Subject: Bench polishing motor for jewellers and dental labs

Hello,

We supply jewellers and dental technicians, and want a small variable-speed bench polishing motor that keeps two mops ready, one for cutting and one for finishing. We expect to sell 20,000 a year and aim for a factory cost of about 35 dollars.

Our mops are up to 100 mm across, with pinholes of 6 to 10 mm. They must go on and off by hand, and must not work loose. Free speed should run from 1,000 rpm or slower to at least 8,000. We need 30 W at the mop for an hour at a time. Now and then, with the machine screwed to the bench, someone presses with 20 N. Standing loose, it should stay put when a mop is pressed with 10 N from any side.

It works under a dust hood 380 mm wide, 170 deep and 170 high inside; that includes the mops but not the cord. Fingers need 45 mm between a 100 mm mop and the bench. Technicians carry it between rooms, so please keep it under 3 kg.

It plugs into a 110 V NEMA 5-15 outlet. People touch its metal all day, so no single insulation fault may make that metal live. Compound and lint get everywhere. Mops snag: if the motor cuts out, the user must be able to restart it without opening the machine. Electrical parts that wear must be changeable from outside with a screwdriver.

A small-appliance factory will build it, by hand with light presses. Its line can't shim parts or select them to fit.

Regards,
Purchasing

---

## What the mop asks of the machine

The hood and the fingers fix the axis height. A 100 mm mop needs its axis at least 45 + 50 = 95 mm up, and at most 170 - 50 = 120 mm. I take 103 mm.

At 8,000 rpm, 30 W is only 0.036 Nm. The hard cases are a 20 N press on an overhanging spindle, and a snag.

## Reaching 8,000 rpm from the mains

| Option | At the brief's limits | Verdict |
|---|---|---|
| Induction motor | 3,600 rpm at most, even on 60 Hz | needs a belt or an inverter |
| Series-wound brushed motor | fast enough, but sags under the hand and races when free | poor speed control |
| Brushless motor | fast enough | its drive electronics work against the 35 dollars |
| Brushed motor, ferrite magnets, rectified mains | speed follows voltage | chosen |

A triac and a bridge feed the brushes, and a knob with 300 degrees of travel sets the speed. The armature is 46 mm across and 40.5 long, with 24 coils of 18 turns. At 0.85 mWb a pole, 864 conductors x 0.85 mWb / 2 pi = 0.117 Nm/A. Rectified 110 V averages 99 V and peaks at 156 V. I expect the free motor to settle near 120 V, and 120 / 0.117 = 1,026 rad/s, or 9,800 rpm.

About 4.3 teeth of 3 mm face each 130 degree magnet: 0.85 mWb / (4.3 x 3 x 40.5 mm²) = 1.6 T, which the core steel carries.

## Holding any pinhole

An arbor with a nut suits one hole size and needs a spanner. A threaded taper from 13.6 down to 4.4 mm takes every pinhole from 6 to 10 mm. The front of the mop moves down, so the right spindle has a right-hand thread and the left one a left-hand thread. Drag then screws each mop further on.

The spindles slide on 7.98 mm shaft ends, with 0.02 mm of play. Each has two M5 set screws on a flat. With 20 N at the very tip, 100 mm outside the left bearing, the shaft sees 2,000 Nmm / 49.9 mm³ = 40 MPa. It reverses each turn, and the sharp shoulder at the bearing may treble it to 120 MPa; C45 endures about 250.

## Keeping the spindles dead

With the core pressed straight on the shaft, one failed slot liner would make both mops' spindles live. Earthing the shaft through greased bearings is unreliable. So a bakelite sleeve, 1.44 mm thick, is moulded between shaft and core, and runs on, 1.23 mm thick, under the commutator. Resin in two notches of the core takes the torque. The shaft is plain there: a 4.6 Nm stall asks 0.3 MPa of grip, to be tested hot, and a knurl if it slips. The end housings are nylon and the tie rods are sleeved. Base, motor tube and bottom cover are earthed.

## Brushes, fuse, air and lint

Each brush slides in a brass guide inside a phenolic holder. A slotted cap opens it from outside. The spring gives about 1.4 N on a new brush.

In a dead stall at full speed only the winding's 2.5 ohm limits the current, to 99 / 2.5 = 40 A, which may blow the fuse before the 1.5 A breaker trips. On the control board the fuse would be out of reach without opening the base. So it sits in a holder on the rear slope, whose cap opens from outside with a screwdriver, and two spares come in the box. The same 40 A sets 864 x 20 A x 65 / 360 = 3,120 A against a magnet's tips, or 400 kA/m across magnet and air gap. Y30H-2 withstands about 310, so the current must be capped or the magnets thickened.

A 44 mm fan draws air in at the brush end, over the armature and through a baffle, and throws it out at the other end. The bearings are shielded, and a clear silicone cover seals the rocker switch.

## Staying put under 3 kg

A folded sheet base would need several joined pieces for the saddle, sloped panel and switch boss. At 20,000 a year a die casting makes them in one. It is 151 x 129 mm over its side pads, with 2.5 mm walls.

The bottom cover doubles as ballast. In 3.04 mm steel it weighs 0.42 kg; in 1 mm sheet it would weigh 0.14 kg.

## Materials and processes

| Pieces | Material | Process and what it asks |
|---|---|---|
| Base | A380 aluminium | die cast, drilled, tapped, coated; draft, open underside |
| Bottom cover, end plates, brush tags | galvanised steel, DC01 steel, brass | pierced and blanked; holes wider than the sheet is thick |
| Motor tube | S235 steel | sawn, bored, drilled, coated |
| End housings, baffle, magnet spacer, end insulators | PA6-GF30 V0 | injection moulded; draft, side slides for the housings' slots |
| Fan, knob | PA6-GF30, ABS | injection moulded; no undercuts |
| Brush holders, caps, shaft sleeve | bakelite | moulded; threads and commutator seat cut afterwards |
| Brush guides | brass | sawn from drawn tube |
| Brush springs | spring steel | coiled |
| Shaft | C45 steel | turned; bearing seats and ends ground |
| Spindles | 11SMnPb30 steel | turned, threaded, blackened |
| Laminations | M400-50A | progressive die, phosphate coat |
| Slot liners, wedges, label, dial | PET | sawn profile, die-cut film, laser-cut dial |
| Feet, switch cover | NBR, silicone | compression moulded |
| Control board | FR4 | etched, soldered |

## Bought parts

These include 608 bearings, ferrite arcs, commutator, brushes, potentiometer, rocker switch, indicators, triac, bridge, 1.5 A breaker, fuse holder, cord with plug, gland and fasteners.

## Building it without shims

1. Stack the laminations and mould the sleeve between them and the shaft. Add insulators, liners and commutator; wind, wedge, varnish and balance. Press on the right bearing.
2. Peg the magnet spacer in the tube and glue the magnets against it. Its key enters the right housing and sets the brush angle.
3. Fit the brush holders and tags in the right housing. Join housing, armature and tube.
4. Drop in the baffle, and press on the fan and left bearing. The baffle has 0.8 mm of end play, so the left housing still seats on the tube when the magnets come 0.5 mm long. A wave washer takes up the shaft's end play.
5. Tighten the tie rods; add brushes, caps and end plates.
6. Fit the controls to the base, then the motor, the board, the cover with its feet, and the spindles.

## Check against the brief

| Target | Verdict |
|---|---|
| Two mops, 6 to 10 mm pinholes, by hand | met: taper 4.4 to 13.6 mm, handed threads |
| 1,000 rpm or slower, to 8,000 or more | 800 to 9,800 estimated, about 9,200 with cold magnets; to be tested, and the buyer asked if the mops stand 9,800 |
| 30 W for an hour | about 35 W at 1 A estimated; heating to be tested |
| 20 N press, screwed down | strength met, 120 MPa in the shaft against 250; for moments only, as lasting pressure trips the breaker |
| 10 N press, standing loose | missed when pushed level to front or back, or up from below |
| Hood 380 x 170 x 170 mm | met: 336 over the tips, 150 from knob to gland, 153 over the mops |
| 45 mm for fingers | met: 53 mm |
| Under 3 kg | about 2.5 kg estimated; to be weighed |
| 110 V, NEMA 5-15 outlet | met: 5-15P plug, 1.5 A breaker on a 15 A outlet |
| No single fault makes metal live | met by layout; insulation to be tested |
| Compound and lint | switch sealed, bearings shielded; the air slots admit lint, to be tested |
| Restart after a snag | met: the breaker resets from outside, and a fuse blown by a dead stall at full speed is changed there with a screwdriver; weakened magnets stay open |
| Wearing electrical parts from outside | met for the brushes; missed for the speed control and switch, as a worn one means opening the base; a damaged guide means replacing its holder, with the housing off; the commutator wears inside too, so its life must be tested and put to the buyer |
| No shims or selecting | lengths taken up by the baffle's play and a wave washer; tolerances of the 0.5 mm air gap and moulded bearing seats still to be added up |
| Light presses | met: a bearing 0.015 mm tight takes about 3 kN, a small arbor press gives 10 |
| 35 dollars | not costed, to be priced before release; served by ferrite magnets, the brushed motor and the cover as ballast |

The loose-standing miss stays open. Pressed down 155 mm from the middle, the machine tips at 24.5 N x 62 / 93 = 16 N. Pushed level there, to front or back, it pivots on the far foot of the pair it is pushed towards, 217 mm away along the shaft. The push is 103 mm up, so at 5.5 N it loads that pair with 8.8 N a foot and leaves 3.4 N on each of the others. With friction of 0.6 it then slews, at 0.6 x (8.8 x 124 + 3.4 x (105 + 162)) / 217 = 5.5 N. Pushed up there, it tips about the far feet at 24.5 N x 62 / 217 = 7 N. Reaching 10 N would take about 4.5 kg, well over the limit, so the feet must change; until then firm work needs the bench screws.

Those screws lie just ahead of the front feet. Each needs an 8 mm spacer beneath the base, or tightening it tips the machine forward.

## Slewing feet and captive controls

Besides the current cap or thicker magnets, two changes are not yet in the model that follows, and both hold up its release: a slewing machine can swing a running mop into a hand, and the brief insists that worn controls can be changed from outside.

- Wider suction feet replace the plain ones, and the bench screws move inward to clear them. If dust cuts friction to 0.4, resisting 0.4 x (20.6 x 124 + 10.8 x (105 + 162)) / 217 = 10 N takes 2 x (20.6 + 10.8) = 63 N on the bench, about 38 N above the weight, so each foot must pull at least 10 N, to be tested on dusty benches.
- The speed control and switch go on plates screwed on from outside, with unpluggable leads long enough to draw out. The casting needs larger openings, and their layout has to be worked out. The switch cover leaves 4 mm or less of its boss on three sides, so the boss must grow to take a plate's screws. The speed control's lugs end 4 mm above the ledge, which leaves its plate little to rest on.

design.py (build123d, millimetres) builds the pieces and their assembly, and ends with product, the parts list, where each made piece names the folder of its shop programs. Part 1 of 2:

FILE: design.py
"""Variable-speed bench polishing motor: 110 V, 1 A, 800 to 10,000 rpm."""
from math import cos, radians, sin, tan

from build123d import *


# Base
BASE_L, BASE_D, BASE_R = 150, 129, 3.5
RIM_Z, LEDGE_Z, SADDLE_Z, AXIS_Z = 8, 25, 82, 103
WALL, DRAFT = 2.5, 2  # hollow casting
FLANK_X, FLANK_Z, FLANK_R = 111, 83.5, 70
PANEL_Y, PANEL_TILT = -54.5, 24
REAR_Y, REAR_TILT = 62, 30
PAD_W, PAD_H = 54, 1.2
BOSS_X, BOSS_FRONT, BOSS_REAR, BOSS_Z, BOSS_TILT = -45, -44.5, -13.5, 49, 13
SIDE_PAD_Y, SIDE_PAD_W, SIDE_PAD_H = 41, 11, 18.5
BENCH_HOLES, BENCH_D = [(-52.5, -59.5), (52.5, -59.5)], 4.5  # each bench screw takes a spacer as tall as the feet
FEET = [(x, y) for x in (-62, 62) for y in (-52.5, 52.5)]
MOUNT_X, MOUNT_Z, LEAD_X, TUBE_EARTH_X = 17, 63.5, 30, 0  # motor screws, lead hole and the tube's earth screw
EARTHS, COVER_EARTH = [(60, 22, 19), (-60, 22, 19)], (-60, 0)  # studs for the cord's earth and the bonding wires
GLAND_AT, GLAND_D, BREAKER_AT, BREAKER_D, CORD_D = (20, 15), 16, (-26, 45), 10, 7.8  # on the rear slope; 18/3 SJT cord
FUSE_AT, FUSE_D = (26, 45), 12  # the fuse holder, on the rear slope too
COVER_L, COVER_D, COVER_T = 144, 123, 3.04  # lies inside the rim and weighs the base down
COVER_TOP, COVER_NOTCH = RIM_Z + COVER_T, 6
FOOT_D, FOOT_H, SCREW_HOLE, WASHER_T = 16, RIM_Z, 4.5, 0.5
FOOT_WEB, SPACER_D, SPACER_L = 2.5, 6, 2  # the screw clamps the spacer and squeezes the web 20%

# Controls; places on the panel are across it and up its slope
KNOB_S, KNOB_LIFT, KNOB_SWEEP = 19, 2.4, 300
KNOB_D, KNOB_H, GRIP_D, GRIP_TOP_D, KNOB_RIBS = 32, 19.5, 21, 17.6, 32
POT_SHAFT, POT_L, POT_SPLINES, SPLINE_L = 6, 20, 18, 6  # split, splined shaft
POT_BUSH, POT_HOLE, POT_TAB = 7, 7.5, 7.8  # M7 x 0.75 bush
SOCKET_TOP = POT_L - WALL - KNOB_LIFT
LED_X, LED_HOLE = 37, 4.5
DIAL_W, DIAL_LOW, DIAL_HIGH, DIAL_T, LABEL_R = 49, -17.5, 42, 0.5, 2
MARK_R, MARK_DEPTH = 16.8, 0.15
MARKS = [(42, 18, 23.5), (64, 12, 21.3), (80, 10, 20), (94, 10, 19.2), (108, 10, 18.6), (122, 10, 18.2), (136, 10, 17.8)]  # start, span, radius
SWITCH_AT, SWITCH_HOLE, SWITCH_WALL = (-62, -30), (13, 19.8), 2  # cut-out of a 21 x 15 rocker for a panel of 2 to 3
BOOT_W, BOOT_L, BOOT_H, BOOT_T, BOOT_SQUEEZED, ROCKER_TILT = 19, 25, 10.5, 0.9, 0.7, 12

# Control board
BOARD_L, BOARD_W, BOARD_T, BOARD_Y, BOARD_Z = 104, 44, 1.6, 6, 37
BOARD_HOLES, BOARD_HOLE = [(x, y) for x in (-47, 47) for y in (-17, 17)], 3.2
TRIAC_AT, BRIDGE_AT = (-6, -8.5), (37, -8)
TRIAC_LEGS, BRIDGE_LEGS = [(0, 0), (2.54, 4), (5.08, 0)], [(k * 5.08, 0) for k in range(4)]  # the triac's middle leg is cranked, for creepage
VH, XH = 7.92, 2.5  # pin spacings of the JST headers
HEADERS = {"mains": (-45, 4, -90, VH), "motor": (45, -4, 90, VH), "off": (-14, 15.5, 0, VH), "speed": (16, 14.5, -90, VH),
           "left lamp": (-39, 16, 0, XH), "right lamp": (33, 16, 0, XH)}  # place of pin 1, angle, spacing

# Motor body; z runs along the shaft, the brushes lie on x and the tie rods on y
CLOCK = 12
TUBE_D, TUBE_END, TUBE_BORE, TUBE_CHAMFER, LEAD_HOLE = 69.85, 38.5, 61.8, 0.5, 8
LABEL_L, LABEL_ARC, LABEL_AT, LABEL_T = 76, 66, 45.5, 0.25
HOUSING_L, HOUSING_D, HOUSING_END_D, FLANGE_T = 33, 64, 62.4, 3.5
SPIGOT_D, SPIGOT_L, HUB_D, HUB_Z, FLOOR_Z = TUBE_BORE - 0.1, 3, 29, 22, HOUSING_L - WALL
GATE_AT, GATE_POCKET_D, GATE_SINK = 13, 6, 0.8  # a pocket over the hub keeps the gate's vestige off the end plate
SEAT_PRESS, SEAT_LEAD = 0.03, 0.5  # the brush end's bearing is pressed in, and the fan end's floats
O_RING_T, GROOVE_D, GROOVE_W, GROOVE_Z = 1.5, 24.4, 2, 25.5  # an O-ring, squeezed 20%, grips each outer ring as the nylon swells
ROD_R, ROD_L, POCKET_W, POCKET_Z = 26.4, 140, 12, 26.5
ROD_SLEEVE_L = 2 * (TUBE_END + POCKET_Z - WALL) - 1
SLOT_Z, SLOT_Y, SLOT_L, SLOT_W = (9.5, 15.8), 18.5, 15.5, 2.8
LOUVRE_Z, LOUVRE_Y, LOUVRE_L, LOUVRE_W = 16.5, (14.8, 20.4, 26), 15, 3.3
PLATE_D, PLATE_T, PLATE_BORE = 62, 1.52, 10
PLATE_PCD, PLATE_SCREW_AT, PLATE_SPARE_AT, PLATE_HOLE = 47, 26, -18, 4
BRUSH_Z, BRUSH_BOSS_W = 10, 24
TRAP_R, TRAP_AT, LEAD_D = 25.8, 35.5, 1.6  # slotted ribs grip the brush leads
BAFFLE_D, BAFFLE_T, BAFFLE_EYE, BAFFLE_GAP = TUBE_BORE - 0.5, 1.5, 28, 1
BAFFLE_PLAY = 0.8  # end play that lets the left housing seat on the tube with the longest sintered magnets
SPACER_R, SPACER_FLOOR, SPACER_RIB = TUBE_BORE / 2 - 0.05, 29.3, 26.5  # radii of the magnet spacer
SPACER_PEGS, SPACER_PEG_D, KEY_X, KEY_W = (-8.5, 8.5), 4, -11, 5.5  # its pegs in the tube and its key in the brush end's spigot

# Brush gear, measured outward from the top of the guide, which lies HOLDER_AT from the axis
HOLDER_AT, HOLDER_D, HOLDER_FLAT, HOLDER_TOP, CAP_D, CAP_TOP_D = 27.5, 18, 8.3, 7, 12, 10.8  # cap thread M12 x 1
HOLDER_SEAT, HOLDER_BODY, HOLDER_NOSE, HEAD_GAP, CAP_THREAD_DEPTH = 4.5, 15.4, -10.5, 0.25, 5.4
LOCK_AT, LOCK_D, LOCK_TOP, LOCK_R, DIMPLE_D, DIMPLE_DEPTH = -4.5, 3, 25, 7.53, 3.1, 0.8  # a set screw enters a dimple in each holder
INSERT_D, INSERT_L = 4, 5.7  # it runs in a heat-set brass insert
CAP_NOSE_D, CAP_NOSE, CAP_THREAD, CAP_L = 9, 2, 5.5, 6.6
GUIDE_W, GUIDE_H, GUIDE_WALL, GUIDE_L = 6.35, 7.938, 0.6, 15
GUIDE_PROUD, PEG_D, PEG_AT = 0.3, 2.5, -5  # the guide stands proud of the floor, and resin keys into its cross hole
BRUSH_W, BRUSH_H, BRUSH_L, TERMINAL_T = 5, 6.5, 10, 0.4
SPRING_D, SPRING_WIRE, SPRING_COILS, SPRING_FREE = 4.5, 0.28, 10, 23  # 1.4 N new, 1.1 N worn to 6.35; it pushes the terminal out to the fingers
TAG_L, TAG_W, TAG_T, TAG_ARM, TAG_EYE, TAG_EYE_D, TAG_PLAY, TAG_R = 11.5, 10, 0.46, 4.5, 10, 1.5, 0.15, 0.25

# Armature: 0.85 mWb a pole and 24 coils of 18 turns of 0.425 wire (40% of the slot) give 0.117 Nm/A and 2.5 ohm. The knob
# runs it from 800 to 9,800 rpm; it gives about 35 W at 1 A and stalls at up to 40 A, or 4.6 Nm
MAGNET_L, MAGNET_ARC, AIR_GAP = 46, 130, 0.5
CORE_D, CORE_BORE, SHAFT_D, LAM_T, LAMS = 46, 14, 11.112, 0.5, 81
NOTCH_D = 2  # the sleeve's resin keys into two notches in the core's bore
SLEEVE_D, SLEEVE_END = 15.3, 60  # second insulation, from the fan to 6 past the commutator
SLOTS, TOOTH_W, SLOT_FOOT, SLOT_TOP, SLOT_MOUTH, SLOT_CORNER = 12, 3, 17.2, 21, 2.2, 0.4
LINER_T, WEDGE_W, WEDGE_T = 0.5, 6.4, 0.5
CORE_END, INSULATOR_T, CUFF_D, CUFF_L = LAM_T * LAMS / 2, 1.2, 18.2, 11
RELIEF_D, RELIEF_L = 16.7, 1.8  # the end insulator's mouth clears the vestige of the sleeve's gate
COMM_D, COMM_BORE, COMM_AT, COMM_L, COMM_BARS, SEAT_D = 22, 12.5, 38, 16, 24, 10
STEP_AT, CREST_D = COMM_AT - 3, SEAT_D + 0.08  # the shaft steps down inside the sleeve; the crests of the fan's knurl
FAN_D, FAN_AT, FAN_L, FAN_BLADES = 44, -46, 12, 9
BEARING_D, BEARING_W, BEARING_BORE = 22, 7, 8  # 608 bearings
SPACER_START = GATE_SINK - MAGNET_L / 2  # the magnet spacer's gated end stands back from the baffle
END_PLAY, WAVE_FREE, WAVE_T = 1, 1.8, 0.3  # the wave washer: fitted height, free height, strip
SHOULDER_R = TUBE_END + FLOOR_Z - BEARING_W
SHOULDER_L = END_PLAY - SHOULDER_R
SHAFT_END, FLAT_L, FLAT_DEPTH = 100, 19, 0.5
PRESS, GLUE_GAP, JOURNAL_D, STUB_D = 0.04, 0.04, 8.005, 7.98
SLOT_HALF = radians(180 / SLOTS)
SLOT_R = SLOT_FOOT * sin(SLOT_HALF) - TOOTH_W / 2
LINER_END, WEDGE_AT = CORE_END + INSULATOR_T + 2, SLOT_TOP - LINER_T - WEDGE_T
SPRING_FITTED = HOLDER_AT - COMM_D / 2 - BRUSH_L

# Spindles
SPINDLE_AT, SPINDLE_L, COLLAR_D, COLLAR_L = 76.5, 91.5, 15, 33
TAPER_D, TAPER_AT, TIP_D, TIP_AT, POINT_D = 13.6, 35, 4.4, 87, 0.5
BORE_D, BORE_L, DRILL_D, DRILL_L = 8, 25, 7.8, 27  # depth
SET_SCREWS, SET_D, SET_ANGLE = (8, 16.5), 5, 53
PITCH, THREAD_DEPTH, THREAD_ROOT, THREAD_END, THREAD_TURNS, RUN_OUT = 1.5, 0.55, 0.25, 38.5, 34, 0.8
TAPER_SLOPE = (TAPER_D - TIP_D) / 2 / (TIP_AT - TAPER_AT)

LOW = (Align.CENTER, Align.CENTER, Align.MIN)
HIGH = (Align.CENTER, Align.CENTER, Align.MAX)
PANEL = Plane(Pos(0, PANEL_Y, LEDGE_Z) * Rot(90 - PANEL_TILT, 0, 0))
REAR = Plane(Pos(0, REAR_Y, LEDGE_Z) * Rot(REAR_TILT - 90, 0, 0) * Rot(0, 0, 180))
MOTOR = Pos(0, 0, AXIS_Z) * Rot(-CLOCK, 0, 0) * Plane.YZ.location
ROTOR = MOTOR * Rot(0, 0, 180 + CLOCK - SET_ANGLE)
DIAL = PANEL.location * Pos(0, KNOB_S, 0)
BOARD = Pos(0, BOARD_Y, BOARD_Z) * Rot(180, 0, 0)
GLAND, BREAKER, FUSE = (REAR.location * Pos(-x, s, 0) for x, s in (GLAND_AT, BREAKER_AT, FUSE_AT))
FLIP = Rot(180, 0, 0)
HOLDER = Pos(HOLDER_AT, 0, BRUSH_Z) * Rot(0, 90, 0)
DIMPLE = Pos(-LOCK_R, 0, LOCK_AT) * Rot(0, -90, 0)
TRAPS = [Rot(0, 0, side * TRAP_AT - 90) * Pos(TRAP_R, 0, 0) for side in (-1, 1)]
TRIAC, BRIDGE = (Pos(*at, 0) * Rot(0, 0, 90) for at in (TRIAC_AT, BRIDGE_AT))
PINS = {name: [Pos(x, y, 0) * Rot(0, 0, angle) * Pos(k * spacing, 0, 0) for k in (0, 1)] for name, (x, y, angle, spacing) in HEADERS.items()}

# Holes drilled in the base: place, drill, depth, thread, thread depth
BASE_TAPPED = [*[(Pos(x, y, COVER_TOP) * FLIP, 3.3, 10, 4, 8) for x, y in FEET], *[(Pos(at) * FLIP, 3.3, 11.5, 4, 9.8) for at in EARTHS],
               *[(BOARD * Pos(x, y, 0), 2.5, 9, 3, 7.5) for x, y in BOARD_HOLES]]
BASE_DRILLED = [(DIAL * Pos(0, 0, PAD_H), POT_HOLE), (DIAL * Pos(POT_TAB, 0, PAD_H), 3), (GLAND, GLAND_D + 0.5), (BREAKER, BREAKER_D + 0.2), (FUSE, FUSE_D + 0.2),
                *[(DIAL * Pos(x, 0, 0), LED_HOLE) for x in (-LED_X, LED_X)]]


def turned(points):
    """A solid of revolution about z from (radius, z) corners."""
    with BuildPart() as body:
        with BuildSketch(Plane.XZ):
            Polygon(*points, align=None)
        revolve(axis=Axis.Z)
    return body.part


def post(d, h, draft):
    """A round boss or core pin standing on z = 0; it widens upward if the draft is positive."""
    return turned([(0, 0), (d / 2, 0), (d / 2 + h * tan(radians(draft)), h), (0, h)])


def blind_hole(drill, depth, wide, wide_depth):
    """A drilled hole going down from z = 0, tapped or reamed for part of its depth."""
    return turned([(0, 0), (0, -depth - 0.3 * drill), (drill / 2, -depth), (drill / 2, -wide_depth), (wide / 2, -wide_depth), (wide / 2, 0)])


def ring(outer, inner, h):
    with BuildPart() as body:
        Cylinder(outer / 2, h, align=LOW)
        Hole(inner / 2)
    return body.part


def sector(inner, outer, arc, start, end):
    """Part of a ring about z, with its middle on +x."""
    with BuildPart() as body:
        with BuildSketch(Plane.XZ.rotated((0, 0, -arc / 2))):
            with Locations((inner, start)):
                Rectangle(outer - inner, end - start, align=Align.MIN)
        revolve(axis=Axis.Z, revolution_arc=arc)
    return body.part


def pedestal(inset):
    """Skirt, swept pedestal and switch boss, smaller all round by inset."""
    ledge, top = LEDGE_Z - inset, SADDLE_Z - 2.4 * inset
    with BuildPart() as hump:
        with BuildSketch(Plane.XZ):
            with Locations((0, (ledge + top) / 2)):
                Rectangle(BASE_L, top - ledge)
            with Locations((-FLANK_X, FLANK_Z), (FLANK_X, FLANK_Z)):
                Circle(FLANK_R + 1.15 * inset, mode=Mode.SUBTRACT)
        extrude(amount=BASE_D, both=True)
        for slope in (PANEL, REAR):
            split(bisect_by=slope.offset(-inset), keep=Keep.BOTTOM)
        fillet(hump.edges().filter_by(GeomType.ELLIPSE), 2.5 - 0.4 * inset)
    with BuildPart() as boss:
        with BuildSketch(Plane.XY.offset(RIM_Z)):
            with Locations((inset - BASE_L / 2, BOSS_FRONT + inset)):
                Rectangle(BASE_L / 2 + BOSS_X - inset, 50, align=Align.MIN)
        extrude(amount=BOSS_Z - RIM_Z - inset, taper=DRAFT)
        split(bisect_by=Plane(Pos(0, BOSS_REAR, BOSS_Z) * Rot(BOSS_TILT - 90, 0, 0)).offset(-inset), keep=Keep.BOTTOM)
        fillet(boss.edges().filter_by_position(Axis.Z, RIM_Z + 1, BOSS_Z + 1), 1.2)
    with BuildPart() as body:
        with BuildSketch(Plane.XY.offset(RIM_Z)):
            RectangleRounded(BASE_L - 2 * inset, BASE_D - 2 * inset, BASE_R - 0.6 * inset)
        extrude(amount=ledge - RIM_Z, taper=DRAFT)
        fillet(body.edges().group_by(Axis.Z)[-1], 0.6 if inset else 1)
        add([hump.part, boss.part])
        if not inset:
            with BuildSketch(PANEL.offset(-0.5)):
                with Locations((0, 31)):
                    Rectangle(PAD_W + 1, 72)
            extrude(amount=PAD_H + 0.5, taper=45)
            split(bisect_by=Plane.XY.offset(top), keep=Keep.BOTTOM)
            foot = body.edges().filter_by(Axis.X).filter_by_position(Axis.Z, ledge - 0.1, ledge + 0.1)
            fillet(foot.filter_by_position(Axis.Y, PANEL_Y - 2, PANEL_Y + 1), 1.2)
        with Locations((0, 0, AXIS_Z)):
            Cylinder(TUBE_D / 2 + inset, BASE_L, rotation=(0, 90, 0), mode=Mode.SUBTRACT)
    return body.part


def base_outside():
    with BuildPart() as body:
        add(pedestal(0))
        with BuildSketch(Plane.XY.offset(RIM_Z)):
            with GridLocations(BASE_L - 2.6, 2 * SIDE_PAD_Y, 2, 2):
                RectangleRounded(4, SIDE_PAD_W, 1.2)
        extrude(amount=SIDE_PAD_H, taper=1)
    return body.part


def base_room():
    """The hollow of the casting, with its bosses and cored holes."""
    bench, mounts = [Pos(x, y, COVER_TOP) for x, y in BENCH_HOLES], [Pos(x, 0, MOUNT_Z) for x in (-MOUNT_X, MOUNT_X)]
    with BuildPart() as room:
        add(pedestal(WALL))
        add([*(Pos(place.position) * post(2 * thread + 0.5, 30, 1.5) for place, _, _, thread, _ in BASE_TAPPED),
             *(at * post(9.4, LEDGE_Z, 1.5) for at in bench), *(at * post(10, 5, 5) for at in mounts)], mode=Mode.SUBTRACT)
        add([*(Pos(place.position) * post(drill - 0.1, depth - 2, -DRAFT) for place, drill, depth, _, _ in BASE_TAPPED),
             *(at * post(BENCH_D + 1, LEDGE_Z - COVER_TOP + 1, -2) for at in bench), *(at * post(SCREW_HOLE + 1, 6, -4) for at in mounts),
             *(Pos(x, 0, MOUNT_Z) * post(13, 7, -4) for x in (LEAD_X, TUBE_EARTH_X))])
        with BuildSketch(Plane.XY.offset(BOSS_Z - SWITCH_WALL - 3)):  # room for the switch's barbs
            with Locations(SWITCH_AT):
                Rectangle(8, 21.3)
        extrude(amount=3, taper=DRAFT)
        with BuildSketch(Plane.XY.offset(BOSS_Z + 1)):
            with Locations(SWITCH_AT):
                Rectangle(*SWITCH_HOLE)
        extrude(amount=-WALL - 1.5, taper=-DRAFT)
    return room.part


def make_base():
    with BuildPart() as base:
        add(base_outside())
        add(base_room(), mode=Mode.SUBTRACT)
        add([*(place * blind_hole(*sizes) for place, *sizes in BASE_TAPPED),
             *(place * Pos(0, 0, -6) * post(d, 10, 0) for place, d in BASE_DRILLED)], mode=Mode.SUBTRACT)
    return base.part


def make_bottom_cover():
    with BuildPart() as cover:
        with BuildSketch():
            RectangleRounded(COVER_L, COVER_D, BASE_R)
            with Locations(*FEET, COVER_EARTH):
                Circle(SCREW_HOLE / 2, mode=Mode.SUBTRACT)
            with Locations([(x, -COVER_D / 2) for x, _ in BENCH_HOLES]):
                RectangleRounded(COVER_NOTCH, 2 * COVER_NOTCH, 2, mode=Mode.SUBTRACT)
        extrude(amount=COVER_T)
    return cover.part


def make_foot():
    with BuildPart() as foot:
        add(turned([(SPACER_D / 2, 0), (FOOT_D / 2, 0), (FOOT_D / 2 - 0.8, FOOT_H), (4.9, FOOT_H), (4.7, FOOT_WEB), (SPACER_D / 2, FOOT_WEB)]))
        fillet(foot.edges().group_by(Axis.Z)[-1].sort_by(SortBy.RADIUS)[-1], 1.5)
    return foot.part


def make_tube():
    with BuildPart() as tube:
        Cylinder(TUBE_D / 2, 2 * TUBE_END)
        Hole(TUBE_BORE / 2)
        chamfer(tube.edges().filter_by(GeomType.CIRCLE).group_by(SortBy.RADIUS)[0], TUBE_CHAMFER)
        for z, d in ((-MOUNT_X, 4), (MOUNT_X, 4), (TUBE_EARTH_X, 4), (LEAD_X, LEAD_HOLE), *((z, SPACER_PEG_D + 0.1) for z in SPACER_PEGS)):
            with Locations(Pos(0, 0, z) * Rot(90, 0, 0)):
                Cylinder(d / 2, TUBE_D, align=LOW, mode=Mode.SUBTRACT)
    return tube.part


def spacer_windows():
    """The room round the lead bushing, up to the hood, and round the tips of the tube's screws."""
    with BuildPart() as pins:
        with BuildSketch(Plane.XZ.offset(TUBE_BORE / 2 + 1)):
            with Locations((0, LEAD_X + 0.5)):
                RectangleRounded(11, 12, 0.5)
            with Locations([(0, z) for z in (-MOUNT_X, TUBE_EARTH_X, MOUNT_X)]):
                Circle(2.6)
        extrude(amount=-6.5, taper=2)
    return pins.part

def make_magnet_spacer():
    """Lies in the bottom of the tube. The magnets bear on its edges and ears, its key times the brushes, and its hood keeps the leads off the armature."""
    gap, ears, end, in_gap = 180 - MAGNET_ARC - 0.2, MAGNET_L / 2, TUBE_END - SPIGOT_L - 0.2, Rot(0, 0, -90 - CLOCK)
    with BuildPart() as spacer:
        add([in_gap * sector(SPACER_RIB, SPACER_R, gap, SPACER_START, ears), in_gap * sector(SPACER_RIB, SPACER_R, gap + 10, ears, ears + 1.5),
             in_gap * sector(SPACER_FLOOR, SPACER_R, gap + 10, ears, end)])
        with BuildPart(mode=Mode.SUBTRACT):  # channel for the tie rod and the cooling air
            with BuildSketch():
                Polygon((-14.7, -SPACER_R), (4.6, -SPACER_R), (5.1, 0), (-15.2, 0), align=None)
                Circle(SPACER_FLOOR, mode=Mode.INTERSECT)
            extrude(amount=TUBE_END, both=True)
        with BuildSketch(Plane.XY.offset(end)):  # key
            with Locations((KEY_X, -SPACER_R)):
                Rectangle(KEY_W, 12)
            Circle(SPACER_R, mode=Mode.INTERSECT)
            Circle(SPACER_FLOOR, mode=Mode.SUBTRACT)
        extrude(amount=SPIGOT_L - 0.2)
        with BuildSketch(Plane.XZ.offset(SPACER_FLOOR + 0.5)):  # hood
            with Locations((-2.5, ears + 0.2)):
                Rectangle(9.5, end - ears - 0.4, align=Align.MIN)
        extrude(amount=-5.7, taper=1)
        add([Pos(0, -SPACER_FLOOR - 0.5, z) * Rot(90, 0, 0) * post(SPACER_PEG_D, 4, -0.5) for z in SPACER_PEGS])
        add(spacer_windows(), mode=Mode.SUBTRACT)
    return spacer.part


def baffle_corners():
    """The outside and the inside of the fan baffle, from its skirt, which stands on the magnets, to its eye."""
    foot, shelf, top = MAGNET_L / 2 - TUBE_END, -SPIGOT_L - BAFFLE_PLAY, -FAN_AT + 1 - BAFFLE_GAP - BAFFLE_PLAY - TUBE_END
    return ([(0, foot), (BAFFLE_D / 2, foot), (BAFFLE_D / 2 - 0.15, shelf), (23.2, shelf), (22.5, top), (0, top)],
            [(0, foot), (29.3, foot), (29.15, shelf - BAFFLE_T), (21.8, shelf - BAFFLE_T), (21.1, top - BAFFLE_T),
             (BAFFLE_EYE / 2, top - BAFFLE_T), (BAFFLE_EYE / 2, top), (0, top)])


def make_fan_baffle():
    """Parts the fan's eye from its rim, so that it draws its air through the motor."""
    outside, inside = baffle_corners()
    with BuildPart() as baffle:
        add(turned(outside))
        add(turned(inside), mode=Mode.SUBTRACT)
        with PolarLocations(ROD_R, 2, 90):
            Hole(2.6)
    return baffle.part

def make_label():
    with BuildPart() as label:
        add(sector(TUBE_D / 2, TUBE_D / 2 + LABEL_T, LABEL_ARC, -LABEL_L / 2, LABEL_L / 2))
        fillet(label.edges().group_by(SortBy.LENGTH)[0], LABEL_R)
    return label.part


def housing_outside(brush_end):
    with BuildPart() as body:
        add(turned([(0, 0), (TUBE_D / 2, 0), (TUBE_D / 2 - 0.1, FLANGE_T), (HOUSING_D / 2, FLANGE_T), (HOUSING_END_D / 2, HOUSING_L), (0, HOUSING_L)]))
        shoulder = body.edges().filter_by(GeomType.CIRCLE).group_by(Axis.Z)[1].sort_by(SortBy.RADIUS)
        fillet(shoulder[-1], 1.8)
        fillet(body.edges().filter_by(GeomType.CIRCLE).filter_by_position(Axis.Z, FLANGE_T - 0.01, FLANGE_T + 0.01).sort_by(SortBy.RADIUS)[0], 0.8)
        if brush_end:
            with BuildPart() as boss:
                with BuildSketch(Plane.YZ.offset(26)):
                    SlotCenterToCenter(2 * BRUSH_Z, BRUSH_BOSS_W + 4, rotation=90)
                extrude(amount=10, taper=20)
                add(Pos(0, 0, 1) * post(TUBE_D - 1, HOUSING_L, -1.5), mode=Mode.INTERSECT)
                mirror(about=Plane.YZ)
        with BuildSketch(Plane.XY.offset(POCKET_Z)):  # pockets for the tie rods' nuts
            with PolarLocations(ROD_R + 5, 2, 90):
                SlotCenterToCenter(10, POCKET_W)
        extrude(amount=HOUSING_L - POCKET_Z + 1, taper=-1, mode=Mode.SUBTRACT)
        with Locations((0, 0, HOUSING_L - 9.5)):  # pilot holes of the end plate's screws
            with PolarLocations(PLATE_PCD / 2, 2, PLATE_SCREW_AT):
                add(post(2.7, 10, 0.5), mode=Mode.SUBTRACT)
        add(Pos(GATE_AT, 0, HOUSING_L - GATE_SINK) * post(GATE_POCKET_D, GATE_SINK, 10), mode=Mode.SUBTRACT)
        if brush_end:  # cored seats of the set screws' inserts
            with PolarLocations(HOLDER_AT + LOCK_AT, 2):
                add([Pos(0, 0, LOCK_TOP) * post(INSERT_D + 1, HOUSING_L - LOCK_TOP, 1),
                     Pos(0, 0, BRUSH_Z) * post(INSERT_D, LOCK_TOP - BRUSH_Z, 0)], mode=Mode.SUBTRACT)
    return body.part


def housing_room(brush_end, seat_d, seat_draft=0):
    """The hollow of an end housing, round its hub, ribs and bosses."""
    with BuildPart() as room:
        add(Pos(0, 0, -SPIGOT_L) * post(HOUSING_D - 2 * WALL - 0.4, SPIGOT_L + FLOOR_Z, -1))
        with Locations((0, 0, HUB_Z)):
            add(post(HUB_D, 10, 1), mode=Mode.SUBTRACT)
            with PolarLocations(PLATE_PCD / 2, 2, PLATE_SCREW_AT):
                add(Pos(0, 0, -0.5) * post(7, 10, 1), mode=Mode.SUBTRACT)
        with BuildSketch(Plane.XY.offset(POCKET_Z - WALL)):
            with PolarLocations(ROD_R + 5, 2, 90):
                SlotCenterToCenter(10, POCKET_W + 4)
        extrude(amount=8, taper=-1, mode=Mode.SUBTRACT)
        for angle, length in ((PLATE_SCREW_AT, HOUSING_D), (-PLATE_SCREW_AT, HOUSING_D), (90, 2 * ROD_R - POCKET_W - 2)):
            with BuildSketch(Plane.XY.offset(POCKET_Z - 1)):
                Rectangle(length, 1.5, rotation=angle)
            extrude(amount=6, taper=-1, mode=Mode.SUBTRACT)
        with Locations((0, 0, HUB_Z)):
            add(post(seat_d, FLOOR_Z - HUB_Z, -seat_draft))
            add(post(16.4, HOUSING_L - HUB_Z, -1))
            with PolarLocations(ROD_R, 2, 90):
                add(post(SCREW_HOLE + 0.1, POCKET_Z - HUB_Z, -1))
        if brush_end:
            with PolarLocations(HOLDER_AT + LOCK_AT, 2):
                add(Pos(0, 0, BRUSH_Z + 4) * post(2 * INSERT_D, 18, 0.6), mode=Mode.SUBTRACT)
            with BuildSketch(Plane.XY.offset(-SPIGOT_L)):  # ribs that cradle the holders, and ribs for the leads
                with PolarLocations(HOLDER_AT + LOCK_AT + 2.5, 2):
                    Rectangle(9, 2.4)
                with Locations([at * Pos(1, 0, 0) for at in TRAPS]):
                    Rectangle(8, 1.3)
            extrude(amount=HOUSING_L + 1, taper=-0.55, mode=Mode.SUBTRACT)
            with BuildSketch(Plane.XY.offset(-SPIGOT_L)):
                with Locations(TRAPS):
                    Rectangle(LEAD_D, 3)
            extrude(amount=4.5, taper=1)
    return room.part


def holder_hole():
    return HOLDER * Pos(0, 0, LOCK_AT - 5) * post(HOLDER_BODY - 0.2, HOLDER_SEAT - LOCK_AT + 6, 1.05)


def key_notch():
    with BuildPart() as notch:
        with Locations(Rot(0, 0, CLOCK) * Pos(KEY_X, -SPACER_R, 0)):
            Box(KEY_W + 0.2, 12, SPIGOT_L, align=HIGH)
    return notch.part


def housing_windows(brush_end):
    """The openings of one side, which widen toward +x."""
    with BuildPart() as pins:
        with BuildSketch():
            if brush_end:
                with Locations([(LOUVRE_Z, side * y) for side in (-1, 1) for y in LOUVRE_Y]):
                    SlotOverall(LOUVRE_L + 0.4, LOUVRE_W + 0.4)
            else:
                with Locations([(z, side * SLOT_Y) for side in (-1, 1) for z in SLOT_Z]):
                    SlotOverall(SLOT_L + 0.4, SLOT_W + 0.4, rotation=90)
        extrude(amount=33, taper=0.6)
    with BuildPart() as windows:
        add(Pos(40, 0, 0) * Rot(0, -90, 0) * pins.part)
        Cylinder(28, HOUSING_L, align=LOW, mode=Mode.SUBTRACT)
        if brush_end:
            add(holder_hole())
            with BuildSketch(Plane.YZ.offset(HOLDER_AT + HOLDER_SEAT)):
                with Locations((0, BRUSH_Z)):
                    Circle(HOLDER_D / 2 + HEAD_GAP)
                split(bisect_by=Plane.XZ.offset(HOLDER_FLAT + HEAD_GAP - BRUSH_Z), keep=Keep.BOTTOM)
            extrude(amount=8)
    return windows.part


def bearing_seat(brush_end):
    return BEARING_D - SEAT_PRESS if brush_end else BEARING_D


def housing(brush_end):
    seat = bearing_seat(brush_end)
    with BuildPart() as shell:
        add(housing_outside(brush_end))
        Cylinder(SPIGOT_D / 2, SPIGOT_L, align=HIGH)
        add(housing_room(brush_end, seat), mode=Mode.SUBTRACT)
        add([Pos(0, 0, HUB_Z) * post(seat + 2 * SEAT_LEAD, 2 * SEAT_LEAD, -45), Pos(0, 0, GROOVE_Z) * post(GROOVE_D, GROOVE_W, 0)], mode=Mode.SUBTRACT)
        with PolarLocations(0, 2):
            add(housing_windows(brush_end), mode=Mode.SUBTRACT)
        if brush_end:
            add(key_notch(), mode=Mode.SUBTRACT)
    return shell.part


def make_left_housing():
    return housing(False)


def make_right_housing():
    return housing(True)


def make_end_plate():
    with BuildPart() as plate:
        with BuildSketch():
            Circle(PLATE_D / 2)
            Circle(PLATE_BORE / 2, mode=Mode.SUBTRACT)
            for angle in (PLATE_SCREW_AT, PLATE_SPARE_AT):
                with PolarLocations(PLATE_PCD / 2, 2, angle):
                    Circle(PLATE_HOLE / 2, mode=Mode.SUBTRACT)
        extrude(amount=PLATE_T)
    return plate.part


def make_brush_holder(tapped=True):
    """The flat on its head keeps it from turning."""
    with BuildPart() as holder:
        add(turned([(0, HOLDER_NOSE), (HOLDER_BODY / 2 - 0.28, HOLDER_NOSE), (HOLDER_BODY / 2, HOLDER_SEAT), (HOLDER_D / 2, HOLDER_SEAT),
                    (HOLDER_D / 2, HOLDER_TOP), (0, HOLDER_TOP)]))
        split(bisect_by=Plane.YZ.offset(HOLDER_FLAT), keep=Keep.BOTTOM)
        add(Pos(0, 0, -GUIDE_PROUD) * post(CAP_D - 1.25, HOLDER_TOP + GUIDE_PROUD, 0.7), mode=Mode.SUBTRACT)
        add([make_brush_guide(), brush_way()], mode=Mode.SUBTRACT)
        if tapped:
            with Locations((0, 0, HOLDER_TOP)):
                Cylinder(CAP_D / 2, CAP_THREAD_DEPTH, align=HIGH, mode=Mode.SUBTRACT)
            add(DIMPLE * Pos(0, 0, 1) * blind_hole(DIMPLE_D, DIMPLE_DEPTH + 1, DIMPLE_D + 0.2, 0.5), mode=Mode.SUBTRACT)
    return holder.part


def brush_way():
    with BuildPart() as way:
        Box(GUIDE_H - 2 * GUIDE_WALL, GUIDE_W - 2 * GUIDE_WALL, GUIDE_L, align=HIGH)
    return way.part


def make_brush_guide():
    with BuildPart() as guide:
        Box(GUIDE_H, GUIDE_W, GUIDE_L, align=HIGH)
        add(brush_way(), mode=Mode.SUBTRACT)
        with Locations(Pos(0, 0, PEG_AT) * Rot(90, 0, 0)):
            Hole(PEG_D / 2)
    return guide.part


def make_brush_tag():
    """Slips over the guide; the lead is hooked through its eye."""
    with BuildPart() as tag:
        with BuildSketch() as outline:
            Rectangle(TAG_L, TAG_W)
            Rectangle(TAG_ARM, TAG_EYE + 2, align=(Align.CENTER, Align.MIN))
            fillet(outline.vertices(), 1)
            RectangleRounded(GUIDE_H + TAG_PLAY, GUIDE_W + TAG_PLAY, TAG_R, mode=Mode.SUBTRACT)
            with Locations((0, TAG_EYE)):
                Circle(TAG_EYE_D / 2, mode=Mode.SUBTRACT)
        extrude(amount=TAG_T)
    return tag.part


def make_brush_cap():
    with BuildPart() as cap:
        add(turned([(0, 0), (CAP_NOSE_D / 2, 0), (CAP_NOSE_D / 2, CAP_NOSE), (CAP_D / 2, CAP_NOSE), (CAP_D / 2, CAP_THREAD), (CAP_TOP_D / 2, CAP_THREAD),
                    (CAP_TOP_D / 2, CAP_L), (4.3, CAP_L), (4, CAP_L - 0.3), (0, CAP_L - 0.3)]))
        with BuildSketch(Plane.XY.offset(CAP_L)):
            SlotOverall(7.4, 1.3)
        extrude(amount=-2, taper=2, mode=Mode.SUBTRACT)
    return cap.part


def make_brush_spring():  # the room that its coils take
    return ring(SPRING_D, SPRING_D - 2 * SPRING_WIRE, SPRING_FITTED)


def make_shaft():
    core, crest, seat, journal, stub = SHAFT_D / 2, CREST_D / 2, SEAT_D / 2, JOURNAL_D / 2, STUB_D / 2
    with BuildPart() as shaft:
        add(turned([(0, -SHAFT_END), (stub - 0.5, -SHAFT_END), (stub, 0.5 - SHAFT_END), (stub, SHOULDER_L - BEARING_W), (journal, SHOULDER_L - BEARING_W),
                    (journal, SHOULDER_L), (crest, SHOULDER_L), (crest, FAN_AT), (core, FAN_AT), (core, STEP_AT), (seat, STEP_AT), (seat, SHOULDER_R),
                    (journal, SHOULDER_R), (journal, SHOULDER_R + BEARING_W), (stub, SHOULDER_R + BEARING_W), (stub, SHAFT_END - 0.5), (stub - 0.5, SHAFT_END), (0, SHAFT_END)]))
        with Locations([(BORE_D / 2 - FLAT_DEPTH + 1, 0, side * SHAFT_END) for side in (-1, 1)]):  # flats for the set screws
            Box(2, BORE_D, 2 * FLAT_L, mode=Mode.SUBTRACT)
    return shaft.part


def make_shaft_sleeve():
    """Moulded between the shaft and the pressed stack: its collars keep the stack tight, and it carries the commutator."""
    collar, bore, seat = SLEEVE_D / 2, CORE_BORE / 2, (COMM_BORE - GLUE_GAP) / 2
    with BuildPart() as sleeve:
        add(turned([(SHAFT_D / 2, FAN_AT), (collar - 0.3, FAN_AT), (collar, -CORE_END), (bore, -CORE_END), (bore, CORE_END), (collar, CORE_END),
                    (collar - 0.2, COMM_AT), (seat, COMM_AT), (seat, SLEEVE_END), (SEAT_D / 2, SLEEVE_END), (SEAT_D / 2, STEP_AT), (SHAFT_D / 2, STEP_AT)]))
        with PolarLocations(bore, 2, 180 / SLOTS):
            Cylinder(NOTCH_D / 2, 2 * CORE_END)
    return sleeve.part


def slot_shape(inset=0, top=SLOT_TOP):
    """An armature slot on +x: round at its foot, between parallel teeth."""
    r = SLOT_R - inset
    x, y = SLOT_FOOT - r * sin(SLOT_HALF), r * cos(SLOT_HALF)
    wide = y + (top - x) * tan(SLOT_HALF)
    with BuildSketch() as slot:
        with BuildLine():
            ThreePointArc((x, y), (SLOT_FOOT - r, 0), (x, -y))
            Polyline((x, -y), (top, -wide), (top, wide), (x, y))
        make_face()
    return slot.sketch


def punched_slot():
    with BuildSketch() as slot:
        add(slot_shape())
        fillet(slot.vertices().group_by(Axis.X)[-1], SLOT_CORNER)
    return slot.sketch


def star(d, t):
    with BuildPart() as body:
        with BuildSketch():
            Circle(d / 2)
            Circle(CORE_BORE / 2, mode=Mode.SUBTRACT)
            with PolarLocations(0, SLOTS):
                add(punched_slot(), mode=Mode.SUBTRACT)
            with PolarLocations(CORE_BORE / 2, 2, 180 / SLOTS):
                Circle(NOTCH_D / 2, mode=Mode.SUBTRACT)
            with PolarLocations(CORE_D / 2, SLOTS):
                Rectangle(6, SLOT_MOUTH, mode=Mode.SUBTRACT)
        extrude(amount=t)
    return body.part


def make_lamination():
    return star(CORE_D, LAM_T)


def gate_relief():
    return post(RELIEF_D, RELIEF_L, -2)


def make_end_insulator():
    with BuildPart() as insulator:
        add(star(CORE_D - 0.4, INSULATOR_T))
        add(post(CUFF_D + 0.3, CUFF_L, -0.6))
        add([post(SLEEVE_D + 0.2, CUFF_L, 0.6), gate_relief()], mode=Mode.SUBTRACT)
    return insulator.part


def make_slot_liner():
    """Its lips turn in under the tips of the teeth and lap over the wedge."""
    with BuildPart() as liner:
        with BuildSketch():
            add(punched_slot())
            add(slot_shape(LINER_T, SLOT_TOP - LINER_T), mode=Mode.SUBTRACT)
            with Locations((SLOT_TOP, 0)):
                Rectangle(2, SLOT_MOUTH, mode=Mode.SUBTRACT)
        extrude(amount=LINER_END, both=True)
    return liner.part


def make_slot_wedge():
    with BuildPart() as wedge:
        with BuildSketch():
            RectangleRounded(2 * LINER_END, WEDGE_W, 1)
        extrude(amount=WEDGE_T)
    return wedge.part


def make_fan():
    with BuildPart() as fan:
        Cylinder(FAN_D / 2, 1.6, align=LOW)
        add(post(14.4, FAN_L, -1))
        with BuildSketch():
            with PolarLocations(FAN_D / 2 - 6, FAN_BLADES):
                Rectangle(11, 1.5)
        extrude(amount=FAN_L - 1, taper=0.7)
        Hole(SEAT_D / 2)
        chamfer(fan.edges().group_by(Axis.Z)[-1].sort_by(SortBy.RADIUS)[0], 0.4)
    return fan.part


def thread_root(z):
    return TAPER_D / 2 - (z - TAPER_AT) * TAPER_SLOPE - THREAD_DEPTH


def thread_turn(z, r0, r1, left):
    """One turn of the 60 degree groove, from root radius r0 at z to r1 a pitch further on."""
    flank = THREAD_ROOT / 2 + 0.8 * tan(radians(30))
    sections = []
    for k in range(13):
        r, at = r0 + (r1 - r0) * k / 12, z + PITCH * k / 12
        corners = [(r, 0, at - THREAD_ROOT / 2), (r + 0.8, 0, at - flank), (r + 0.8, 0, at + flank), (r, 0, at + THREAD_ROOT / 2)]
        sections.append(Rot(0, 0, (-30 if left else 30) * k) * Wire.make_polygon(corners))
    return Solid.make_loft(sections)


def spindle(left):
    with BuildPart() as body:
        add(turned([(0, 0), (COLLAR_D / 2 - 0.5, 0), (COLLAR_D / 2, 0.5), (COLLAR_D / 2, COLLAR_L), (TAPER_D / 2, TAPER_AT), (TIP_D / 2, TIP_AT),
                    (POINT_D / 2, SPINDLE_L), (0, SPINDLE_L)]))
        add(FLIP * blind_hole(DRILL_D, DRILL_L, BORE_D, BORE_L), mode=Mode.SUBTRACT)
        with Locations([Pos(0, 0, z) * Rot(0, 90, 0) for z in SET_SCREWS]):
            Cylinder(SET_D / 2, COLLAR_D, align=LOW, mode=Mode.SUBTRACT)
        starts = [THREAD_END + k * PITCH for k in range(THREAD_TURNS)]
        run_out = thread_turn(THREAD_END - PITCH, thread_root(THREAD_END) + RUN_OUT, thread_root(THREAD_END), left)
        add([run_out, *(thread_turn(z, thread_root(z), thread_root(z + PITCH), left) for z in starts)], mode=Mode.SUBTRACT)
    return body.part


def make_left_spindle():
    return spindle(True)


def make_right_spindle():
    return spindle(False)


def ribbed(d, root, count):
    """The corners of a ribbed or splined section."""
    return [Vector(d / 2 * (root if k % 2 else 1), 0).rotate(Axis.Z, k * 180 / count) for k in range(2 * count)]


def make_knob():
    """The pointer lies on +x."""
    with BuildPart() as knob:
        add(turned([(0, 0), (KNOB_D / 2, 0), (KNOB_D / 2 - 0.1, 1.8), (GRIP_D / 2 + 0.3, 4), (9, 4), (GRIP_TOP_D / 2 - 0.7, KNOB_H), (0, KNOB_H)]))
        for z, d in ((4, GRIP_D), (KNOB_H - 1, GRIP_TOP_D)):
            with BuildSketch(Plane.XY.offset(z)):
                Polygon(*ribbed(d, 0.94, KNOB_RIBS), align=None)
        loft(ruled=True)
        add(turned([(0, 0), (KNOB_D / 2 - 1.8, 0), (9, 2), (7.9, 2.6), (6.3, KNOB_H - 2), (4.4, KNOB_H - 2), (4.3, SOCKET_TOP - SPLINE_L), (0, SOCKET_TOP - SPLINE_L)]),
            mode=Mode.SUBTRACT)
        for z, d in ((SOCKET_TOP - SPLINE_L, POT_SHAFT + 0.08), (SOCKET_TOP, POT_SHAFT - 0.05)):
            with BuildSketch(Plane.XY.offset(z)):
                Polygon(*ribbed(d, 0.92, POT_SPLINES), align=None)
        loft(ruled=True, mode=Mode.SUBTRACT)
        add(post(4.6, KNOB_H - 2, -1), mode=Mode.SUBTRACT)
        with Locations(Pos(13.7, 0, 2.3) * Rot(0, 23, 0)):
            Box(5.2, 1, 2, align=LOW, mode=Mode.SUBTRACT)
    return knob.part

def mark_corners(start, span, radius):
    return [Vector(r, 0).rotate(Axis.Z, a) for r, a in ((MARK_R, start), (radius, start), (radius - 0.06 * span, start + span), (MARK_R, start + span))]


def make_dial():
    with BuildPart() as dial:
        with BuildSketch():
            with Locations((0, (DIAL_LOW + DIAL_HIGH) / 2)):
                RectangleRounded(DIAL_W, DIAL_HIGH - DIAL_LOW, LABEL_R)
            Circle(POT_HOLE / 2, mode=Mode.SUBTRACT)
        extrude(amount=DIAL_T)
        with BuildSketch(Plane.XY.offset(DIAL_T)):
            for mark in MARKS:
                Polygon(*mark_corners(*mark), align=None)
        extrude(amount=-MARK_DEPTH, mode=Mode.SUBTRACT)
    return dial.part


def boot_room():
    with BuildPart() as room:
        for z, w, l in ((0, *SWITCH_HOLE), (BOOT_T, *SWITCH_HOLE)):
            with BuildSketch(Plane.XY.offset(z)):
                Rectangle(w, l)
        loft()
        for z, w, l in ((BOOT_T, 15.4, 21.4), (BOOT_H - BOOT_T, 14.2, 19.6)):
            with BuildSketch(Plane.XY.offset(z)):
                RectangleRounded(w, l, 0.5)
        loft()
    return room.part


def boot_outside():
    with BuildPart() as boot:
        for z, w, l in ((0, 17.4, 23.4), (BOOT_H, 16, 21.3)):
            with BuildSketch(Plane.XY.offset(z)):
                RectangleRounded(w, l, 1.4)
        loft()
        fillet(boot.edges().group_by(Axis.Z)[-1], 0.8)
        with BuildSketch():
            RectangleRounded(BOOT_W, BOOT_L, 1.8)
        extrude(amount=2.6, taper=3)
    return boot.part


def make_switch_cover():
    return boot_outside() - boot_room()

def make_board():
    with BuildPart() as board:
        with BuildSketch():
            Rectangle(BOARD_L, BOARD_W)
            with Locations(BOARD_HOLES):
                Circle(BOARD_HOLE / 2, mode=Mode.SUBTRACT)
            with Locations([pin for name in ("mains", "motor", "off", "speed") for pin in PINS[name]]):
                Circle(0.85, mode=Mode.SUBTRACT)
            for at, legs, d in ((TRIAC, TRIAC_LEGS, 1.1), (BRIDGE, BRIDGE_LEGS, 1.6)):
                with Locations(at), Locations(legs):
                    Circle(d / 2, mode=Mode.SUBTRACT)
        extrude(amount=BOARD_T)
    return board.part


# Bought parts


def pan_screw(d, length, head_d, head_h, point=0.5):
    with BuildPart() as screw:
        add(turned([(0, -length), (d / 2 - min(point, 0.4 * d), -length), (d / 2, point - length), (d / 2, 0), (head_d / 2, 0), (head_d / 2, head_h), (0, head_h)]))
        fillet(screw.edges().group_by(Axis.Z)[-1], 0.55 * head_h)
        with BuildSketch(Plane.XY.offset(head_h)):
            for angle in (0, 90):
                Rectangle(d, d / 4, rotation=angle)
        extrude(amount=-0.6 * head_h, mode=Mode.SUBTRACT)
    return screw.part


def nut(d, flats, h):
    with BuildPart() as body:
        with BuildSketch():
            RegularPolygon(flats / 2, 6, major_radius=False)
            Circle(d / 2, mode=Mode.SUBTRACT)
        extrude(amount=h)
    return body.part


def set_screw(d, length, depth):
    with BuildPart() as screw:
        add(turned([(0, -length), (0.38 * d, -length), (d / 2, 0.12 * d - length), (d / 2, 0), (0, 0)]))
        with BuildSketch():
            RegularPolygon(d / 4, 6, major_radius=False)
        extrude(amount=-depth, mode=Mode.SUBTRACT)
    return screw.part


def make_insert():
    with BuildPart() as insert:
        Cylinder(INSERT_D / 2, INSERT_L, align=HIGH)
        Hole(LOCK_D / 2)
    return insert.part


def make_inner_ring():
    body = ring(12.5, BEARING_BORE, BEARING_W)
    return chamfer(body.edges().filter_by(GeomType.CIRCLE).group_by(SortBy.RADIUS)[0], 0.25)


def make_outer_ring():  # with shields and balls as one solid
    with BuildPart() as body:
        add(ring(BEARING_D, 17.4, BEARING_W))
        chamfer(body.edges().filter_by(GeomType.CIRCLE).group_by(SortBy.RADIUS)[-1], 0.25)
        add(Pos(0, 0, 0.3) * ring(18, 12.6, BEARING_W - 0.6))
    return body.part


def make_wave_washer():
    with BuildPart() as washer:
        with BuildSketch(Plane.XZ):
            with BuildLine():
                bow = ThreePointArc((-10.8, 0), (0, WAVE_FREE - WAVE_T), (10.8, 0))
                top = ThreePointArc((-10.8, WAVE_T), (0, WAVE_FREE), (10.8, WAVE_T))
                Line(bow @ 0, top @ 0)
                Line(bow @ 1, top @ 1)
            make_face()
        extrude(amount=BEARING_D, both=True)
        add(ring(21.5, 17, 2), mode=Mode.INTERSECT)
    return washer.part


def make_magnet():
    return sector(CORE_D / 2 + AIR_GAP, TUBE_BORE / 2 - 0.04, MAGNET_ARC, -MAGNET_L / 2, MAGNET_L / 2)


def make_winding():
    # Coil sides, end turns and the leads to the hooks as one solid
    inner, foot, face = CUFF_D / 2 + 0.2, SLOT_FOOT - SLOT_R - 0.2, CORE_END + INSULATOR_T
    with BuildPart() as winding:
        end_turns = turned([(inner, face), (foot, face), (foot, LINER_END), (WEDGE_AT, LINER_END), (WEDGE_AT, 27), (18, 31), (13, 33), (inner, 33)])
        add([end_turns, FLIP * end_turns, turned([(inner, 33), (13, 33), (COMM_D / 2 + 1.5, COMM_AT), (inner, COMM_AT)])])
        with BuildSketch():
            with PolarLocations(0, SLOTS):
                add(slot_shape(LINER_T, WEDGE_AT))
        extrude(amount=LINER_END, both=True)
    return winding.part


def make_commutator():  # bars and their resin body as one solid
    with BuildPart() as commutator:
        bore, bars = COMM_BORE / 2, COMM_D / 2
        add(turned([(bore, 0.3), (bore + 0.3, 0), (bars + 1.5, 0), (bars + 1.5, 3), (bars, 3), (bars, COMM_L), (bore, COMM_L)]))
        with PolarLocations(COMM_D / 2 + 0.5, COMM_BARS, 180 / COMM_BARS):
            Box(2.6, 0.4, COMM_L, align=LOW, mode=Mode.SUBTRACT)
    return commutator.part


def make_brush():
    with BuildPart() as brush:
        Box(BRUSH_H, BRUSH_W, BRUSH_L - 1, align=HIGH)
        extrude(brush.faces().sort_by(Axis.Z)[0], amount=1.5, taper=28)  # the bevelled nose finds the guide
        with Locations((0, 0, -BRUSH_L - COMM_D / 2)):
            Cylinder(COMM_D / 2, 2 * BRUSH_H, rotation=(0, 90, 0), mode=Mode.SUBTRACT)
    return brush.part


def make_brush_terminal():
    # The contact disc; the slack braid that runs through the spring to the carbon is drawn straight
    return turned([(0, -SPRING_FITTED), (0.6, -SPRING_FITTED), (0.6, 0), (5, 0), (5, TERMINAL_T), (0, TERMINAL_T)])


def make_triac():
    """TO-220, standing on the board's top face with its first leg at the origin."""
    with BuildPart() as triac:
        with Locations((2.54, 0.95, 4)):
            Box(10, 4.4, 9.2, align=LOW)
            with Locations((0, 1.55, 0)):
                Box(10, 1.3, 15.5, align=LOW)
            with Locations((0, 1.25, 0)):
                Box(0.9, 4.5, 0.5)
        with Locations([(x, y, 4) for x, y in TRIAC_LEGS]):
            Cylinder(0.45, 4 + BOARD_T + 1, align=HIGH)
    return triac.part


def make_bridge():
    """GBU, standing on the board's top face with its first leg at the origin."""
    with BuildPart() as bridge:
        with Locations((7.62, 0, 2)):
            Box(22, 3.5, 18.5, align=LOW)
        with Locations([(x, y, 2) for x, y in BRIDGE_LEGS]):
            Cylinder(0.65, 2 + BOARD_T + 1, align=HIGH)
    return bridge.part


def make_breaker():
    """About its neck, with the case's shoulder on z = 0; the reset button is drawn in one with it."""
    with BuildPart() as breaker:
        Box(19, 11, 24, align=HIGH)
        add([post(BREAKER_D, 8, 0), post(6.4, 13, 0)])
        with Locations((-6, 0, -24), (6, 0, -24)):
            Box(0.8, 6.3, 8, align=HIGH)
    return breaker.part


def make_fuse_holder():
    """About its neck, with the flange on z = 0; the slotted cap and the fuse are drawn in one with it."""
    with BuildPart() as holder:
        Cylinder(FUSE_D / 2, 10, align=HIGH)
        Cylinder(5.3, 26, align=HIGH)
        add([post(16, 2, 0), post(11, 4, 0)])
        with BuildSketch(Plane.XY.offset(4)):
            Rectangle(8, 1.3)
        extrude(amount=-1.5, mode=Mode.SUBTRACT)
        with Locations((0, -3.5, -26), (0, 3.5, -26)):
            Box(4, 0.8, 6, align=HIGH)
    return holder.part


def make_switch():
    with BuildPart() as switch:
        Box(15, 21, 2, align=LOW)
        chamfer(switch.edges().group_by(Axis.Z)[-1], 0.8)
        Box(12.7, 19, 11, align=HIGH)
        with Locations((0, 0, -BOOT_SQUEEZED - SWITCH_WALL)):  # snap barbs
            Box(6, 20.8, 2, align=HIGH)
        with Locations((0, 0, -11), (0, 7, -11)):
            Box(4.8, 0.8, 6, align=HIGH)
        with Locations((0, 0, -4)):
            Box(10.4, 16, 7, align=LOW, mode=Mode.SUBTRACT)
    return switch.part


def make_rocker():
    with BuildPart() as rocker:
        with BuildSketch(Plane.YZ):
            with BuildLine():
                Polyline((-6.5, 4.6), (-7, -1.5), (7, -1.5), (6.5, 4.6))
                ThreePointArc((6.5, 4.6), (0, 3.7), (-6.5, 4.6))
            make_face()
        extrude(amount=5, both=True)
        Cylinder(1, 10.4, rotation=(0, 90, 0))
    return rocker.part


def make_potentiometer():
    with BuildPart() as pot:
        Cylinder(8.2, 16, align=HIGH)
        with Locations((-4, 0, -16), (4, 0, -16)):  # lugs of the switch, which opens at the slow end
            Box(0.4, 2.5, 3, align=HIGH)
        Cylinder(3.5, POT_BUSH, align=LOW)
        with Locations((POT_TAB, 0, -1)):
            Box(1.2, 2.4, 3.5, align=LOW)
        with Locations((0, -7, -3)):
            Box(15, 9, 1.2)
            with Locations([(x, -6, 0) for x in (-5, 0, 5)]):
                Box(2, 4, 0.4)
        with Locations((0, 0, -3)):
            Cylinder(POT_SHAFT / 2, 12, align=LOW, mode=Mode.SUBTRACT)
    return pot.part


def make_pot_shaft():
    with BuildPart() as shaft:
        add(Pos(0, 0, -3) * post(POT_SHAFT - 0.05, 3 + POT_L - SPLINE_L, 0))
        with BuildSketch(Plane.XY.offset(POT_L)):
            Polygon(*ribbed(POT_SHAFT + PRESS, 0.92, POT_SPLINES), align=None)
        extrude(amount=-SPLINE_L)
        with Locations((0, 0, POT_L)):
            Box(2 * POT_SHAFT, 1, SPLINE_L + 2, align=HIGH, mode=Mode.SUBTRACT)
    return shaft.part


def make_led():
    with BuildPart() as led:
        Cylinder(1.5, 5.16, align=LOW)
        fillet(led.edges().group_by(Axis.Z)[-1], 1.4)
        Cylinder(1.9, 1, align=LOW)
        with Locations((-1.25, 0, 0), (1.25, 0, 0)):
            Box(0.5, 0.5, 4, align=HIGH)
    return led.part


def make_bezel():
    return turned([(1.5, -WALL), (1.95, -WALL), (1.95, -WALL - 1.5), (2.2, -WALL - 1.5), (2.6, -WALL), (LED_HOLE / 2, -WALL), (LED_HOLE / 2, 0), (2.9, 0), (2.9, 0.5), (2.2, 1.2), (1.5, 1.2)])


def make_gland():
    with BuildPart() as gland:
        Cylinder(GLAND_D / 2, 8, align=HIGH)
        add(nut(12, 19, 3.5))
        add(turned([(0, 0), (7.6, 0), (7.6, 5.5), (10.6, 5.5), (10.6, 19), (10, 20.2), (7.6, 25), (0, 25)]))
        Hole(5)
    return gland.part


def make_earth_lug():
    with BuildPart() as lug:
        with BuildSketch():
            Circle(4)
            Rectangle(4, 13, align=(Align.CENTER, Align.MIN))
            Circle(2.15, mode=Mode.SUBTRACT)
        extrude(amount=0.8)
        with Locations((0, 10.5, 0)):
            Box(4, 5, 3, align=LOW)
    return lug.part


def make_angled_lug():
    with BuildPart() as lug:
        add(make_earth_lug())
        split(bisect_by=Plane.XZ.offset(-5))
        with Locations((0, 4.2, 0)):
            Box(4, 0.8, 4, align=(Align.CENTER, Align.MIN, Align.MIN))
        with Locations((0, 5.7, 4)):
            Box(4, 3, 5, align=LOW)
    return lug.part


def make_grommet():
    inner = (TUBE_D - TUBE_BORE) / 2 + 0.45
    return turned([(LEAD_D, -2), (5.5, -2), (5.5, 0), (LEAD_HOLE / 2, 0), (LEAD_HOLE / 2, inner), (5, inner), (4.5, inner + 1.2), (LEAD_D, inner + 1.2)])
